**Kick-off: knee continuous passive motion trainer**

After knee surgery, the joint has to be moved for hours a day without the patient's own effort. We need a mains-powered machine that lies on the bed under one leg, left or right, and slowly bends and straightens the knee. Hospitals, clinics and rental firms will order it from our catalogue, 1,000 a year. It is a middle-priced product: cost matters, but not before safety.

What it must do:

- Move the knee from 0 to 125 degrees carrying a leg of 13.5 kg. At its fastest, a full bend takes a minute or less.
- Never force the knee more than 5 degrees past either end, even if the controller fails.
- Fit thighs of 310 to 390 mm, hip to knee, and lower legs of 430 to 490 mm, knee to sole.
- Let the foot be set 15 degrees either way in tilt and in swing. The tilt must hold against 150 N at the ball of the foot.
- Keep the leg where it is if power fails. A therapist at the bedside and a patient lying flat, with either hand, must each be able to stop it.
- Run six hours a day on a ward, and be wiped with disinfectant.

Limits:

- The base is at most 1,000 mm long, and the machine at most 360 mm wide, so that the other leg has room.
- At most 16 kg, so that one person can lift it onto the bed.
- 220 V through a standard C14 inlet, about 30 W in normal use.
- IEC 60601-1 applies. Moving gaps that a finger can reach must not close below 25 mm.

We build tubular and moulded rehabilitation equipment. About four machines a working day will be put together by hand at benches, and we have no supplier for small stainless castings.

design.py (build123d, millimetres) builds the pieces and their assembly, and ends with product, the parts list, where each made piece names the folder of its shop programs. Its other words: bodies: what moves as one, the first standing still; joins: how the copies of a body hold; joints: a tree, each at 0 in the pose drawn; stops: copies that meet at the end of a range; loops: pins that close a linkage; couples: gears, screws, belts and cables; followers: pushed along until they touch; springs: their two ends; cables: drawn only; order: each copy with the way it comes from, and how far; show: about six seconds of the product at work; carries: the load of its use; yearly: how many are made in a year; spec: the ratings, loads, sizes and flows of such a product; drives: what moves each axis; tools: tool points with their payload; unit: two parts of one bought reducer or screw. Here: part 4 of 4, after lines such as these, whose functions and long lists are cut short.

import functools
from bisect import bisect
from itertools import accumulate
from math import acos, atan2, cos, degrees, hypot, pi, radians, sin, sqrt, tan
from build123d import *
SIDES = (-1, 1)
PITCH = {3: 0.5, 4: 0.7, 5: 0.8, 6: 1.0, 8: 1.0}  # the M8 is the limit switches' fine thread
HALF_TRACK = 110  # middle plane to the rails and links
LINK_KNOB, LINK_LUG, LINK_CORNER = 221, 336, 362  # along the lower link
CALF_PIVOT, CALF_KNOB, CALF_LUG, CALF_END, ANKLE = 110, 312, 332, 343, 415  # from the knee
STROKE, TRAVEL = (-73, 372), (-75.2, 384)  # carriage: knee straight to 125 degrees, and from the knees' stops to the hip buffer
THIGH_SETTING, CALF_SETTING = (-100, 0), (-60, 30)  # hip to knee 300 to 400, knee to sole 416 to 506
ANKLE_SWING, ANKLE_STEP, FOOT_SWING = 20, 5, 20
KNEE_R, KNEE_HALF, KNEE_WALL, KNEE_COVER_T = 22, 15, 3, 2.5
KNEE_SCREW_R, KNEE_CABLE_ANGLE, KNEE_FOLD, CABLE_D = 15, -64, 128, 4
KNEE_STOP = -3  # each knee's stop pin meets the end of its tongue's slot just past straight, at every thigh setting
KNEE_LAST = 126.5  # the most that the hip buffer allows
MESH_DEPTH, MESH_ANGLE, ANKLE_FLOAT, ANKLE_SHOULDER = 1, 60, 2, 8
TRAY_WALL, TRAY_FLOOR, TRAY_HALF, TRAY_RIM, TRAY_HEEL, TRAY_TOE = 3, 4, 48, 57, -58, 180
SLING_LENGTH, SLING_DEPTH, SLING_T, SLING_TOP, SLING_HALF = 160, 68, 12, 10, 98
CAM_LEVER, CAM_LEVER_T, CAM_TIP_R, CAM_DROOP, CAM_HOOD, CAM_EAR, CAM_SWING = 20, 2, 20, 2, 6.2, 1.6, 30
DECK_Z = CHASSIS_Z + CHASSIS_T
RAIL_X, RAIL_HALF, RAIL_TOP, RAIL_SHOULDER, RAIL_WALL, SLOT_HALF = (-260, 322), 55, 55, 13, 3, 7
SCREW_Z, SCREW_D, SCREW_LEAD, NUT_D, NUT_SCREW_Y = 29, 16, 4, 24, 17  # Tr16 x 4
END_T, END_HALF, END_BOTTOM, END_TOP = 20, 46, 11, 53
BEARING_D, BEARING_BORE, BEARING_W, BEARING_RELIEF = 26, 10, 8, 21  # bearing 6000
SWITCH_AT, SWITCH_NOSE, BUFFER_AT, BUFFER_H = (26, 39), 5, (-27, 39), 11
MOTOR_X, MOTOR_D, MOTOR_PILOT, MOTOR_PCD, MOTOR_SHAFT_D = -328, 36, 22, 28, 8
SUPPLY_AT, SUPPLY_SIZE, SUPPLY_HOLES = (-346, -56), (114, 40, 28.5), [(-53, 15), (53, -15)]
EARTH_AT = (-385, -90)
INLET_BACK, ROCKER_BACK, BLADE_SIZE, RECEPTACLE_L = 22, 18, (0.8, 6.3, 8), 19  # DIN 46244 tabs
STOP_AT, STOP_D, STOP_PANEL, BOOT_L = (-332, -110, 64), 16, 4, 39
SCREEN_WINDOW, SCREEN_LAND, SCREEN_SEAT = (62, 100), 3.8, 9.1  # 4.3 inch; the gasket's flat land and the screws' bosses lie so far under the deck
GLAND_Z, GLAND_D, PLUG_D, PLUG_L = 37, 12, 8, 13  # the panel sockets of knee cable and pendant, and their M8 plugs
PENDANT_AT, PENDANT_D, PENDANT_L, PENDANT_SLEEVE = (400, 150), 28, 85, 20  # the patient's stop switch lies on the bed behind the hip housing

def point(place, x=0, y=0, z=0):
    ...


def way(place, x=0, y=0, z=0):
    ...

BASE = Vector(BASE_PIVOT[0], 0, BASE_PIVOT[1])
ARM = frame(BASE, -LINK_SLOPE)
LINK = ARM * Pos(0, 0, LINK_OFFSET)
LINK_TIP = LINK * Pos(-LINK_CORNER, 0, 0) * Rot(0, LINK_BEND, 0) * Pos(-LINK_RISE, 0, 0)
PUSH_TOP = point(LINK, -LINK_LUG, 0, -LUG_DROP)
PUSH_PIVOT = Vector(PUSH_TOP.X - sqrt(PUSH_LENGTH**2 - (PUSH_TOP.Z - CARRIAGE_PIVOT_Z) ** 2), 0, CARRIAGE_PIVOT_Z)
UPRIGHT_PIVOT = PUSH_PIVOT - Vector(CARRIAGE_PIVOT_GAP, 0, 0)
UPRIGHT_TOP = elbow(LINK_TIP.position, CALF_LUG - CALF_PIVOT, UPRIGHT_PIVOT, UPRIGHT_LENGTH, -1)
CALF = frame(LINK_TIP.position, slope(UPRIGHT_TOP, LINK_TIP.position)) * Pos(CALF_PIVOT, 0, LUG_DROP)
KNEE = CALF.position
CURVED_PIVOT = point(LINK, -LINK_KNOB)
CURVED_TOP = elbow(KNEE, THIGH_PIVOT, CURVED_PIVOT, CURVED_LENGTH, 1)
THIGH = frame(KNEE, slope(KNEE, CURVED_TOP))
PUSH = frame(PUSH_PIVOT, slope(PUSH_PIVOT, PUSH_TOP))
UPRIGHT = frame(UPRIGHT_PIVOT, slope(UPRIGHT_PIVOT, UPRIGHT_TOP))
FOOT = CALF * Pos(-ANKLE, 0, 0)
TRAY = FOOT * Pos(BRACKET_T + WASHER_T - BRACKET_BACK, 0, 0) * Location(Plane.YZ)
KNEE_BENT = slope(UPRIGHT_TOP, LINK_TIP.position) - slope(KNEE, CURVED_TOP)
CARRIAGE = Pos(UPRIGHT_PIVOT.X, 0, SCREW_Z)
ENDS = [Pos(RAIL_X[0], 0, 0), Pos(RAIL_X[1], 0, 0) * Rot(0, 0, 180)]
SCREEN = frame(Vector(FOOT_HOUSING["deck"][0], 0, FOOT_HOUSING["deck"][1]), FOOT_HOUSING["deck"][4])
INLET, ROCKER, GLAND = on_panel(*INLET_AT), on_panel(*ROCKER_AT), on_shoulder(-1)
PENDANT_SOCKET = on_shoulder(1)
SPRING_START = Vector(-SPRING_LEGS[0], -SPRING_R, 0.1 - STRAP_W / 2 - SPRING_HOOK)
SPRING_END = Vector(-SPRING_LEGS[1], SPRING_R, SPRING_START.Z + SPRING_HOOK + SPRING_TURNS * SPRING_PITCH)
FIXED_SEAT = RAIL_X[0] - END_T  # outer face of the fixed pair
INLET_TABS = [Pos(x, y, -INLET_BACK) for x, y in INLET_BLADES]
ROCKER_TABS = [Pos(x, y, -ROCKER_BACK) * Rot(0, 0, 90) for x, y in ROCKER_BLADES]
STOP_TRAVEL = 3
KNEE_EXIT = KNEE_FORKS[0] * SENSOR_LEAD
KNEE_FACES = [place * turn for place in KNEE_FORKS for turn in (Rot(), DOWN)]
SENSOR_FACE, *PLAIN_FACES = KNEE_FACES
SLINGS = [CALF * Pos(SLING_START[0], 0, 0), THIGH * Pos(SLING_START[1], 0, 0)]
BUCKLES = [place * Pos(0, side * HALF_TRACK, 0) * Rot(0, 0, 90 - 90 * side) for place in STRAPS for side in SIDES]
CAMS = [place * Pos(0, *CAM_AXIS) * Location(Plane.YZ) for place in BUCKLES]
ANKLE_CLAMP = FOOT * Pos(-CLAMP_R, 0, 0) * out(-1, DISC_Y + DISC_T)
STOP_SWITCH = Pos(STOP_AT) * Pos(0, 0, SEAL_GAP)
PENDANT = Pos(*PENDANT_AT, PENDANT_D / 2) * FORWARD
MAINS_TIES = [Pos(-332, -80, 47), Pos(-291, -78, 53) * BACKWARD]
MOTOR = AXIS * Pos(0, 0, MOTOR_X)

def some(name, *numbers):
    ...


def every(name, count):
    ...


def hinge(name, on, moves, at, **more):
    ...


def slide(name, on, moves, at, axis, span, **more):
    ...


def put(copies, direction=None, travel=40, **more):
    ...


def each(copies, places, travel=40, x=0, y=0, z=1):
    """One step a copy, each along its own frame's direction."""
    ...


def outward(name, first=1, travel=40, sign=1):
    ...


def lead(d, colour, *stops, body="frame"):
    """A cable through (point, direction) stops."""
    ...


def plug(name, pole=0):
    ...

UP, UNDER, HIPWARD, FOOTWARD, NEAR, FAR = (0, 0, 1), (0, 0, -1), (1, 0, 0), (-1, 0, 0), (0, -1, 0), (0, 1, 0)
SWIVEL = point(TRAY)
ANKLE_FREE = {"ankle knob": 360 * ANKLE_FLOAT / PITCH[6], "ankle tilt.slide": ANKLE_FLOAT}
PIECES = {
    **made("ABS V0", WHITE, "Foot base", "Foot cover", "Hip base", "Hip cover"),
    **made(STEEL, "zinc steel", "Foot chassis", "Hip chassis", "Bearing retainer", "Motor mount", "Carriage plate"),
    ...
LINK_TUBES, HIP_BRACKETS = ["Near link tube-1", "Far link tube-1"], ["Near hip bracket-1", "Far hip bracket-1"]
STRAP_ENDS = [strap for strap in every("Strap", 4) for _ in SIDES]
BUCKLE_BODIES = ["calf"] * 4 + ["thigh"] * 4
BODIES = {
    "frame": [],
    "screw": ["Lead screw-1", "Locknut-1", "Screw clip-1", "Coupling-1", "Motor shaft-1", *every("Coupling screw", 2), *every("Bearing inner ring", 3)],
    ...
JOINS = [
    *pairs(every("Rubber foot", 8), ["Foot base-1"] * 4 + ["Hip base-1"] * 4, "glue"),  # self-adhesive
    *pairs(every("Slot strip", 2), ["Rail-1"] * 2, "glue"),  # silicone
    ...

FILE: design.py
# The knee bends 0 to 125 degrees at every setting of thigh, calf, tilt and swivel, and the foot unit clears struts, carriage and rail up to the hip buffer.
JOINTS = [
    # The knees' stops end its way to the foot, 1 mm sooner for each mm that the thigh is set shorter; the range is the longest thigh's
    slide("carriage", "frame", "carriage", CARRIAGE.position, HIPWARD, TRAVEL, after={"thigh length": 0}),
    hinge("screw", "frame", "screw", (FIXED_SEAT + BEARING_W, 0, SCREW_Z), axis=[1, 0, 0]),
    hinge("push pivot", "carriage", "push strut", PUSH_PIVOT),
    hinge("upright pivot", "carriage", "upright strut", UPRIGHT_PIVOT),
    hinge("base pivot", "frame", "hip arms", BASE),
    # Both lengths are set with the knee bent and no leg on, and a knob on each side clamps them; only the near one is named
    slide("thigh length", "hip arms", "lower links", point(LINK, -LINK_KNOB, -HALF_TRACK), way(LINK, -1), THIGH_SETTING, after={"carriage": 90}, holds_by=["Thigh knob-1", "Link inner tube-1"]),
    hinge("calf pivot", "lower links", "calf", LINK_TIP.position),
    hinge("knee", "calf", "thigh", KNEE, range=[round(angle - KNEE_BENT, 1) for angle in (KNEE_STOP + 0.05, KNEE_LAST)]),
    hinge("link pivot", "lower links", "curved links", CURVED_PIVOT),
    slide("calf length", "calf", "ankle rods", point(CALF, -CALF_KNOB, -HALF_TRACK), way(CALF, -1), CALF_SETTING, holds_by=["Calf knob-1", "Calf inner tube-1"]),
    hinge("ankle tilt", "ankle rods", "foot bracket", FOOT.position, type="turn-slide", range={"turn": [-ANKLE_SWING, ANKLE_SWING], "slide": [0, ANKLE_FLOAT]},
          after=ANKLE_FREE, holds_by=["Ankle rosette-1", "Ankle hub-1"]),
    hinge("ankle knob", "foot bracket", "ankle knob", ANKLE_CLAMP.position, type="screw", axis=list(NEAR), pitch=PITCH[6], range=[0, 1800], comes_out=True),
    # The knob clamps the bracket's web between the swivel plate and the tray's rubber washer.
    hinge("foot swivel", "foot bracket", "foot tray", SWIVEL, axis=way(TRAY, z=1), range=[-FOOT_SWING, FOOT_SWING], holds_by=["Swivel plate-1", "Foot bracket-1"]),
    # The teeth bite 0.4 into the webbing, 22 degrees ahead of the pin: a pull of 35 N presses them on with 50 N, and they can follow 0.4 further before the lever meets the strap.
    *[hinge(f"cam {k}", BUCKLE_BODIES[k - 1], f"cam {k}", place.position, axis=way(place, z=1), range=[0, CAM_SWING], holds_by=[f"Buckle cam-{k}", strap])
      for k, (place, strap) in enumerate(zip(CAMS, STRAP_ENDS), 1)],
    *[slide(f"{name} limit", "frame", f"{name} plunger", point(end, 6, *SWITCH_AT), way(end, -1), (0, 4)) for name, end in zip(("foot", "hip"), ENDS)],
    slide("stop", "frame", "stop button", STOP_AT, UNDER, (0, STOP_TRAVEL), holds_by=["Stop button-1", "Stop switch-1"]),
    slide("patient stop", "frame", "pendant button", PENDANT.position, FOOTWARD, (0, STOP_TRAVEL), holds_by=["Pendant button-1", "Stop pendant-1"]),
    hinge("mains", "frame", "rocker", ROCKER.position, axis=[1, 0, 0], range=[-20, 0], holds_by=["Rocker-1", "Mains switch-1"]),
]

STOPS = [
    dict(joint="carriage", at=TRAVEL[0], between=["Knee stop pin-1", "Knee tongue-1"]),
    dict(joint="carriage", at=TRAVEL[1], between=["Guide shoe-2", "Buffer-2"]),
    *[dict(joint="knee", at=round(KNEE_STOP + 0.05 - KNEE_BENT, 1), between=[f"Knee stop pin-{k}", f"Knee tongue-{k}"]) for k in (1, 2)],
    *[dict(joint="thigh length", at=at, between=["Stop screw-1", "Link inner tube-1"]) for at in THIGH_SETTING],
    *[dict(joint="calf length", at=at, between=["Stop screw-3", "Calf inner tube-1"]) for at in CALF_SETTING],
    *[dict(joint="ankle tilt.turn", at=side * ANKLE_SWING, between=["Ankle stop-1", "Ankle hub-2"]) for side in SIDES],
    dict(joint="ankle tilt.slide", at=0, between=["Ankle rosette-1", "Ankle hub-1"]),
    dict(joint="ankle tilt.slide", at=ANKLE_FLOAT, between=["Foot bracket-1", "Ankle hub-2"]),
    *[dict(joint=f"cam {k}", at=CAM_SWING, between=[f"Buckle cam-{k}", f"Buckle-{k}"]) for k in range(1, 9)],
    *[dict(joint="foot swivel", at=side * FOOT_SWING, between=["Foot tray-1", "Foot bracket-1"]) for side in SIDES],
    dict(joint="stop", at=STOP_TRAVEL, between=["Stop button-1", "Stop switch-1"]),
    dict(joint="patient stop", at=STOP_TRAVEL, between=["Pendant button-1", "Stop pendant-1"]),
]


def strut_steps(name, first, place):
    tube, tab, bush = f"{name} strut-1", f"{name} tab-1", f"Pivot bush-{(first + 1) // 2}"
    return {"group": tube[:-2].lower(), "steps": [put(tube), put(some("Fork end", first, first + 1), way(place, 1), 30), put(tab, way(place, -1), 30), put(bush, FAR, 20)]}


def link_steps(k, side):
    return {"group": f"lower link {k}", "steps": [put(LINK_TUBES[k - 1]), put(f"Fork end-{k + 4}", way(LINK_TIP, -1), 30), put(f"Saddle lug-{k}", way(LINK, z=-1), 30), put(f"Link boss-{k}", (0, side, 0), 30),
                                                  put(f"Pivot bush-{k + 2}", FAR, 30)]}


def calf_steps(k, side):
    return {"group": f"calf rail {k}", "steps": [put(f"Calf rail-{k}"), put(some("Saddle lug", k + 2, k + 4), way(CALF, z=-1), 30), put(f"Boss-{k}", (0, side, 0), 30), put(some("Pivot bush", k + 4, k + 6), FAR, 30),
                                                 put(f"Knee tongue-{k}", way(CALF, 1), 40), put(f"Rail pin-{k}", way(CALF, z=-1), 30)]}


def curved_steps(k, side):
    return {"group": f"curved link {k}", "steps": [put(f"Curved link-{k}"), put([f"Journal bush-{k + 4}", f"Pivot bush-{k + 8}"], (0, side, 0), 20)]}


def pillow_steps(k, side):
    return {"group": f"base pivot {k}", "steps": [put(f"Pillow block-{k}"), put(some("Pillow dowel", 2 * k - 1, 2 * k), UNDER, 20), put(f"Journal bush-{2 * k - 1}", (0, -side, 0), 20), put(f"Journal bush-{2 * k}", (0, side, 0), 20), put(f"Trunnion-{k}", (0, side, 0), 60),
                                                  put(f"Trunnion clip-{k}", way(ARM, -1), 25)]}


def hip_arm_steps(k):
    return {"group": f"hip arm {k}", "steps": [put(HIP_BRACKETS[k - 1]), put(f"Link inner tube-{k}", way(LINK, -1), 30), put(f"Hip set screw-{k}", way(LINK, z=-1), 30)]}


def end_steps(k, end):
    return {"group": f"end {k}", "steps": [put(f"End block-{k}"), put([f"Limit switch-{k}", f"Limit plunger-{k}"], way(end, -1), 50),
                                           put([f"Buffer-{k}", *some("End dowel", 2 * k - 1, 2 * k), *some("End pin", 2 * k - 1, 2 * k)], way(end, 1), 20)]}


def buckle_steps(k, place):
    return [put(f"Buckle-{k}", way(place, z=1), 25), put(f"Buckle screw-{k}", way(place, z=1), 30), put(f"Cam spring-{k}", way(place, z=1), 20),
            put(f"Buckle cam-{k}", way(place, z=1), 20), put(f"Cam pin-{k}", way(place, -1), 31)]


def ankle_steps(k, side):
    return {"group": f"ankle rod {k}", "steps": [put(f"Ankle hub-{k}"), put(f"Calf inner tube-{k}", way(FOOT, 1), 30), put(f"Hub set screw-{k}", way(FOOT, z=side), 20)]}


BOTH = list(zip((1, 2), SIDES))
ORDER = [
    put("Rail-1"),
    put(every("Slot strip", 2), FOOTWARD, 560),
    {"group": "carriage", "steps": [put("Carriage block-1"), *outward("Guide shoe"), put(some("Shoe screw", 1, 2), NEAR), put(some("Shoe screw", 3, 4), FAR), put("Carriage plate-1", UP), put(every("Plate screw", 2), UP),
                                    put(["Lead screw-1", "Lead nut-1"], HIPWARD, 250), put(every("Nut screw", 2), HIPWARD)]},
    put("@carriage", FOOTWARD, 615),
    # The three leads that run through the rail are laid in it before the end blocks go on.
    *[end_steps(k, end) for k, end in zip((1, 2), ENDS)],
    put("@end 1", FOOTWARD, 70), put(some("End screw", 1, 2, 3, 4), FOOTWARD, 50),
    put("@end 2", HIPWARD, 50), put(some("End screw", 5, 6, 7, 8), HIPWARD, 50),
    *[put([f"Bearing outer ring-{k}", f"Bearing inner ring-{k}"], direction) for k, direction in ((2, FOOTWARD), (1, FOOTWARD), (3, HIPWARD))],
    put("Screw clip-1", UP, 25), put("Locknut-1", FOOTWARD), put("Bearing retainer-1", FOOTWARD), put(every("Retainer screw", 2), FOOTWARD), put("Coupling-1", FOOTWARD),
    {"group": "foot chassis", "steps": [put("Foot chassis-1"), put([*every("Standoff", 4), "Earth stud-1"], UNDER, 20), put("Earth tag-1", UP), put("Earth lock washer-1", UP), put("Earth nut-1", UP)]},
    put("@foot chassis", UNDER), put(some("Rail screw", 1, 2, 3, 4), UNDER),
    {"group": "motor", "steps": [put("Motor mount-1"), put(["Gearmotor-1", "Motor shaft-1"], FOOTWARD), put(every("Motor screw", 4), HIPWARD)]},
    put("@motor", FOOTWARD), put(every("Mount screw", 2), UP), put(every("Coupling screw", 2), UP),
    put("Power supply-1", UP), put(every("Supply screw", 2), UP), put("Main board-1", UP), put(every("Board screw", 4), UP),
    put("Hip chassis-1", UNDER), put(some("Rail screw", 5, 6, 7, 8), UNDER),
    *[pillow_steps(k, side) for k, side in BOTH], put("@base pivot 1", UP), put("@base pivot 2", UP), put(every("Pillow screw", 4), UNDER),
    put(["Foot base-1", "Hip base-1"], UNDER, 60), put(every("Base screw", 8), UNDER), put(every("Rubber foot", 8), UNDER),
    {"group": "screen", "steps": [put("Touch screen-1"), put("Screen gasket-1", way(SCREEN, z=1), 10)]},
    {"group": "foot cover", "steps": [put("Foot cover-1"), put("@screen", way(SCREEN, z=-1), 70), put(every("Screen screw", 4), way(SCREEN, z=-1), 70), put("Mains inlet-1", way(INLET, z=1)),
                                      put(every("Inlet screw", 2), way(INLET, z=1)), put(every("Inlet nut", 2), way(INLET, z=-1)), put(every("Blade receptacle", 3), way(INLET, z=-1), 15),
                                      put("Stop seal-1", UP), put(["Stop switch-1", "Stop button-1"], UP), put("Stop nut-1", UNDER), put("Stop boot-1", UNDER), put(every("Mains tie", 2), in_place="tied")]},
    {"group": "mains switch", "steps": [put(["Mains switch-1", "Rocker-1"]), put(some("Blade receptacle", 4, 5, 6, 7), way(ROCKER, z=-1), 15)]},
    put("@foot cover", UP, 70), put("@mains switch", way(ROCKER, z=1), 45),
    {"group": "hip cover", "steps": [put("Hip cover-1"), put("Knee socket-1", way(GLAND, z=1)), put("Gland nut-1", way(GLAND, z=-1), 15),
                                     put("Pendant socket-1", way(PENDANT_SOCKET, z=1)), put("Gland nut-2", way(PENDANT_SOCKET, z=-1), 15)]},
    put("@hip cover", UP, 60), put(every("Housing screw", 8), UNDER, 60),
    *[hip_arm_steps(k) for k, _ in BOTH], put("@hip arm 1", NEAR), put("@hip arm 2", FAR), put(some("Hip screw", 1, 2), NEAR), put(some("Hip screw", 3, 4), FAR),
    *[link_steps(k, side) for k, side in BOTH], strut_steps("Push", 1, PUSH),
    {"group": "lower frame", "steps": [put("@push strut"), put("@lower link 1", way(PUSH, 1)), put("@lower link 2", way(PUSH, 1)), *outward("Fork pivot"), *outward("Pivot nut", sign=-1)]},
    put("@lower frame", way(LINK, -1), 100), *outward("Stop screw", sign=-1), put("Carriage pivot-1", NEAR), put("Pivot nut-7", FAR),
    strut_steps("Upright", 3, UPRIGHT), put("@upright strut", UP), put("Carriage pivot-2", NEAR), put("Pivot nut-8", FAR),
    *[calf_steps(k, side) for k, side in BOTH], put("@calf rail 1", UP), put("@calf rail 2", UP), *outward("Fork pivot", 3), *outward("Fork pivot", 5),
    *outward("Pivot nut", 3, sign=-1), *outward("Pivot nut", 5, sign=-1),
    {"group": "thigh frame", "steps": [put("Thigh hoop-1"), put(every("Thigh rail", 2), way(THIGH, 1), 250), *outward("Boss", 3), put(every("Knee fork", 2), way(THIGH, -1)),
                                       put(some("Rail pin", 3, 4), way(THIGH, z=-1), 30), put(every("Tube plug", 2), way(THIGH, 1))]},
    put("@thigh frame", way(THIGH, 1), 60), put(every("Knee pin", 2), NEAR), *outward("Knee stop pin"), *each(every("Knee bush", 4), KNEE_FACES),
    put(["Knee sensor-1", "Sensor rotor-1"], NEAR), put(every("Sensor screw", 2), NEAR), put("Cable tie-1", NEAR), put("Sensor cover-1", NEAR), put(every("Sensor cover screw", 2), NEAR),
    *each(every("Knee cover", 3), PLAIN_FACES), *[put(some("Cover screw", 2 * k + 1, 2 * k + 2), way(place, z=1)) for k, place in enumerate(PLAIN_FACES)], put("Knee plug-1", way(GLAND, z=1), 15),
    *[curved_steps(k, side) for k, side in BOTH], put("@curved link 1", NEAR), put("@curved link 2", FAR), *outward("Thigh pivot"), put(every("Link clip", 2), way(LINK, -1), 25), *outward("Thigh knob"),
    *[ankle_steps(k, side) for k, side in BOTH],
    {"group": "foot unit", "steps": [put("Foot bracket-1"), put("Ankle rosette-1", NEAR), *outward("Clinch nut", sign=-1), put("@ankle rod 1", NEAR), put("@ankle rod 2", FAR), *outward("Short pivot", sign=-1),
                                     put("Ankle collar-1", NEAR), put("Ankle knob-1", NEAR, 50), put("Ankle stop-1", NEAR)]},
    {"group": "foot tray", "steps": [put("Foot tray-1"), put("Tray insert-1", way(TRAY, z=1)), put("Swivel washer-1", way(TRAY, z=-1))]},
    put("@foot unit", way(CALF, -1), 100), *outward("Stop screw", 3, sign=-1), *outward("Calf knob"),
    put("@foot tray", way(TRAY, z=1), 20), put("Swivel plate-1", way(TRAY, z=-1)), put("Swivel knob-1", way(TRAY, z=-1)),
    *[step for k, place in enumerate(BUCKLES, 1) for step in buckle_steps(k, place)],
    put([*every("Strap", 4), *every("Foot strap", 2)], in_place="threaded"), *each(every("Sling", 2), SLINGS, 90),
    put("Pendant plug-1", way(PENDANT_SOCKET, z=1), 15), put(["Stop pendant-1", "Pendant button-1"], FAR),
]

COIL_PATH = [(179, -131, 292), (174, -135, 238), (172, -135, 150), (175, -134, 112), (186, -130, 79), (203, -124, 54), (223, -115, 41)]
COIL_R, COIL_TURNS = 8, 26
COIL_BODIES = {"thigh": 0.12, "lower links": 0.6, "frame": 1}  # the share of the coil at which each ends
PENDANT_COIL_X, PENDANT_COIL_Y, PENDANT_TURNS = (95, 275), 166, 40


def coil(path, turns, bodies, start=0):
    axis, stops = Edge.make_spline(path), []
    for k in range(4 * turns - 1):
        share, angle = k / (4 * turns), start + k * pi / 2
        centre, heading = axis @ share, axis % share
        across = heading.cross(Vector(FAR)).normalized()
        radial, onward = across * cos(angle) + heading.cross(across) * sin(angle), heading.cross(across) * cos(angle) - across * sin(angle)
        body = next(name for name, end in bodies.items() if share < end)
        stops.append([body, list(centre + radial * COIL_R), list((onward + heading * (axis.length / turns / (2 * pi * COIL_R))).normalized())])
    return stops


def terminal(place, x, y, z, sign=1):
    """A solder tag or blade that points to -z of its part; sign -1 for a lead that arrives."""
    return point(place, x, y, z), way(place, z=-sign)


def supply_terminal(end, y, sign=1):
    return (SUPPLY_AT[0] + end * (SUPPLY_SIZE[0] / 2 - 5.5), SUPPLY_AT[1] + y, DECK_Z + 14), (0, 0, sign)


def through_rail(z):
    """Along the rail's far channel, past both end blocks."""
    return [((x, END_HALF + 3, z), FOOTWARD) for x in (RAIL_X[1] + END_T + 2, RAIL_X[1], RAIL_X[0], RAIL_X[0] - END_T)]


def limit_tail(end):
    return point(end, -END_T - 14, *SWITCH_AT), way(end, -1)


def blade_tail(panel, tab, sign=1):
    return terminal(panel * tab, 0, 0, -RECEPTACLE_L, sign)


def through_tie(place, side):
    """One of the two leads in a tie."""
    return point(place, 0, 1.1 * side), way(place, 1)


def knee_lead():
    stops = [*[["thigh", list(point(KNEE_EXIT, r)), way(KNEE_EXIT, 1)] for r in (0, KNEE_R + 15)], *coil(COIL_PATH, COIL_TURNS, COIL_BODIES)]
    cable = lead(CABLE_D, "black", terminal(GLAND, 0, 0, PLUG_L))
    return cable | {"through": stops + cable["through"]}


def pendant_lead():
    """From its plug down to the bed, and coiled along the far side to the pendant."""
    path = [(x, PENDANT_COIL_Y, COIL_R + CABLE_D / 2) for x in PENDANT_COIL_X]
    cable = lead(CABLE_D, "black", terminal(PENDANT_SOCKET, 0, 0, PLUG_L, -1), *[((PENDANT_COIL_X[0] + x, PENDANT_COIL_Y - 30, CABLE_D / 2), FOOTWARD) for x in (70, 30)])
    tail = lead(CABLE_D, "black", terminal(PENDANT, 0, 0, -PENDANT_L - PENDANT_SLEEVE, -1))
    return cable | {"through": cable["through"] + coil(path, PENDANT_TURNS, {"frame": 1}, pi) + tail["through"]}

# Supply rails
#   220 V AC, 0.25 A at most: C14 inlet, its T 1 A fuse in each pole, two-pole rocker, power supply (brown and blue leads). Mains stays inside the foot housing,
#     in double-insulated leads that are tied in pairs and end in insulated receptacles and covered terminals. The stop switch has a boot, and its sheathed lead runs round them.
#   Earth: from the inlet to a stud of its own on the foot chassis (green, the longest lead), by the screws to the rail, and by one standoff to the board's 0 V.
#   24 V, 2.5 A: power supply to J1 of the main board (red and black), behind a 2.5 A resettable fuse. Motor at its limit and logic together take 1.95 A.
#   24 V bridge rail, 1.8 A: through a relay that drops out when the controller's heartbeat stops, then the closed contacts of the stop switch (J3) and the patient's pendant (J8) in series.
#   5 V, 0.5 A: converter on the main board, for controller, screen, encoder and knee sensor.
# Drivers and inputs; no plug fits another's socket
#   Gearmotor, 1.5 A rated, limited to 1.8 A: DRV8870 bridge, J2, six-core lead with the encoder's. The screw locks itself, so there is no brake.
#     The controller lowers the bridge's limit as the knee bends and the leverage grows, and reverses when the amplified shunt current leaves the last cycle's curve.
#   Foot and hip limit switches: in series with the motor, each with a diode that lets it back off; J5 and J6, two-core leads, the hip one through the rail.
#     The hip switch opens between 125 and 127 degrees at every thigh setting; the foot switch guards the end of the rail.
#   Knee cut-out: the sensor's second track drives a comparator, and this a second relay, whose contact lies in the motor's line beside the foot switch and shares its diode.
#     It needs no firmware, and opens at KNEE_CUT_OUT, before the knees' stops, or when the track's lead breaks. Its trimmer is set through a vent in the far wall, and sealed.
#   Knee sensor: an analogue input for each track, J7; a coiled four-core lead, tied in the knee, plugs into the hip housing, and a second lead runs on through the rail.
#     Sensor and encoder check each other: if they disagree the heartbeat stops.
#   Patient's stop pendant: J8; its coiled two-core lead plugs into the hip housing's far side, and a second lead runs on through the rail
#     Pressed, unplugged or with a broken core, it cuts the bridge without firmware. Releasing a stop starts nothing; the next start, at the screen, runs the other way.
#   Touch screen: serial port and 5 V, J4, four-core lead.
# The leads to the covers have loops, so that these lift 60 mm before they are unplugged. The plugs on the board are not drawn
CABLES = [
    lead(2.2, "brown", blade_tail(INLET, INLET_TABS[0]), ((-352, -78.9, 44), HIPWARD), through_tie(MAINS_TIES[0], 1), ((-314, -78.9, 46), HIPWARD), blade_tail(ROCKER, ROCKER_TABS[0], -1)),
    lead(2.2, "blue", blade_tail(INLET, INLET_TABS[1]), through_tie(MAINS_TIES[0], -1), blade_tail(ROCKER, ROCKER_TABS[1], -1)),
    *[lead(2.2, colour, blade_tail(ROCKER, tab), through_tie(MAINS_TIES[1], -side), ((-292.5, -67 - 2 * side, 64 - side), FAR), ((-294.5, SUPPLY_AT[1] - 3 * side, 50), UNDER), supply_terminal(1, -3 * side, -1))
      for side, colour, tab in zip(SIDES, ("brown", "blue"), ROCKER_TABS[2:])],
    lead(2.2, "green", blade_tail(INLET, INLET_TABS[2]), ((-370, -80, 53), FOOTWARD), ((-388, -83, 52), (-1, -0.5, -0.4)), ((-396, -92, 38), UNDER), ((-386, -94, 28), HIPWARD), ((-362, -92, 28), HIPWARD),
         ((-353, EARTH_AT[1], 20), UNDER), ((-362, EARTH_AT[1], DECK_Z + 2), FOOTWARD), ((EARTH_AT[0] + 15, EARTH_AT[1], DECK_Z + 2), FOOTWARD)),
    *[lead(1.8, colour, supply_terminal(-1, 3 * side), ((-390 + 1.5 * side, -10, 52), FAR), (plug("supply", side), UNDER)) for side, colour in zip(SIDES, ("red", "black"))],
    lead(CABLE_D, "black", (point(MOTOR, 0, MOTOR_D / 2 - 2, -93), FAR), ((-408, 52, 42), (1, 1, 0.4)), ((-372, 62, 52), HIPWARD), (plug("motor"), UNDER)),
    lead(CABLE_D, "yellow", terminal(STOP_SWITCH, 0, 0, -32), terminal(STOP_SWITCH, 0, 0, -BOOT_L), ((-347, -112, 12), FOOTWARD), ((-385, -112, 12), FOOTWARD), ((-403, -96, 22), (-0.2, 1, 1)),
         ((-404, -58, 52), (0, 1, 0.3)), ((-396, 0, 58), (0.5, 1, 0)), (plug("stop"), UNDER)),
    lead(3, "grey", terminal(SCREEN, 22, 42, -SCREEN_SEAT - 7), ((-321, 60, 54), FAR), ((-336, 86, 50), FOOTWARD), ((-348, 72, 48), NEAR), ((-336, 52, 45), (0.6, -1, -0.5)), (plug("screen"), UNDER)),
    lead(3.5, "black", limit_tail(ENDS[0]), ((-307, 38, 41), FAR), (plug("foot_limit"), UNDER)),
    lead(3.5, "black", limit_tail(ENDS[1]), ((377, 5, 31), FAR), *through_rail(30), ((-297, 57, 38), (-1, 1, 0)), (plug("hip_limit"), UNDER)),
    knee_lead(),
    lead(CABLE_D, "black", terminal(GLAND, 0, 0, -12), ((300, -66, 37), HIPWARD), ((350, -62, 37), HIPWARD), ((386, -10, 37), FAR), *through_rail(37), ((-297, 68, 46), (-1, 1, 0)), (plug("knee"), UNDER)),
    pendant_lead(),
    lead(CABLE_D, "yellow", terminal(PENDANT_SOCKET, 0, 0, -12), ((278, 68, 35), HIPWARD), ((345, 78, 33), HIPWARD), ((360, 64, 38), (0, -1, 0.35)), *through_rail(43),
         ((-303, 45, 48), (-1, -0.1, 0)), (plug("pendant"), UNDER)),
]

product = {
    "name": "Knee continuous passive motion trainer",
    "yearly": 1000,
    "pieces": PIECES,
    "bodies": BODIES,
    "joins": JOINS,
    "joints": JOINTS,
    "stops": STOPS,
    "loops": [dict(between=between, at=list(at), axis=[0, 1, 0]) for between, at in ((["push strut", "lower links"], PUSH_TOP), (["upright strut", "calf"], UPRIGHT_TOP), (["curved links", "thigh"], CURVED_TOP))],
    "couples": [{"follows": "screw", "drive": "carriage", "ratio": -360 / SCREW_LEAD, "between": ["Lead screw-1", "Lead nut-1"], "unit": True}],
    "followers": [dict(joint=f"{name} limit", between=[f"Limit plunger-{k}", f"Guide shoe-{3 - k}"], toward=-1) for k, name in ((1, "foot"), (2, "hip"))],
    "drives": [{"joint": "carriage", "by": ["Gearmotor-1", "Motor shaft-1"], "rated": 660, "peak": 800, "speed": 12}],
    # The whole leg, taken at the calf sling; in use it is shared as under carries
    "tools": [{"on": "Sling-1", "at": list(point(CALF, -170, 0, SLING_T - SLING_DEPTH)), "payload_kg": 13.5}],
    "springs": [{"copy": f"Cam spring-{k}", "from": [body, list(point(place, *SPRING_START))], "to": [f"cam {k}", list(point(place, *SPRING_END))]}
                for k, (place, body) in enumerate(zip(CAMS, BUCKLE_BODIES), 1)],
    "cables": CABLES,
    "order": ORDER,
    "show": [*[{"move": {"carriage": at, "thigh length": 0}, "seconds": seconds} for at, seconds in ((STROKE[0], 1), (STROKE[1], 2.5), (0, 2))],
             {"move": {"carriage": 40, "thigh length": 0, **ANKLE_FREE}, "seconds": 0.5},
             {"move": {"carriage": 40, "ankle tilt.turn": 3 * ANKLE_STEP, "foot swivel": 15, "calf length": CALF_SETTING[1], "thigh length": -50}, "seconds": 1},
             {"move": {"carriage": 0, "ankle tilt.turn": 0, "foot swivel": 0, "calf length": 0, "thigh length": 0}, "seconds": 1}, {"move": dict.fromkeys(ANKLE_FREE, 0), "seconds": 0.5}],
    "carries": [{"on": ["Sling-2"], "newtons": 84}, {"on": ["Sling-1"], "newtons": 38}, {"on": ["Foot tray-1"], "newtons": 11}],
    "spec": {"grams": 14000, "size": [888, None, 406], "volts": 220, "watts": 30,
             "work": [{"drive": "carriage", "by": "motor", "out": "knee", "travel": 125, "rated": 660}],
             "loads": [{"on": "Foot tray-1", "newtons": 150, "way": way(TRAY, z=-1), "at": list(point(TRAY, 0, 130, TRAY_FLOOR))}]},  # at the ball of the foot
}
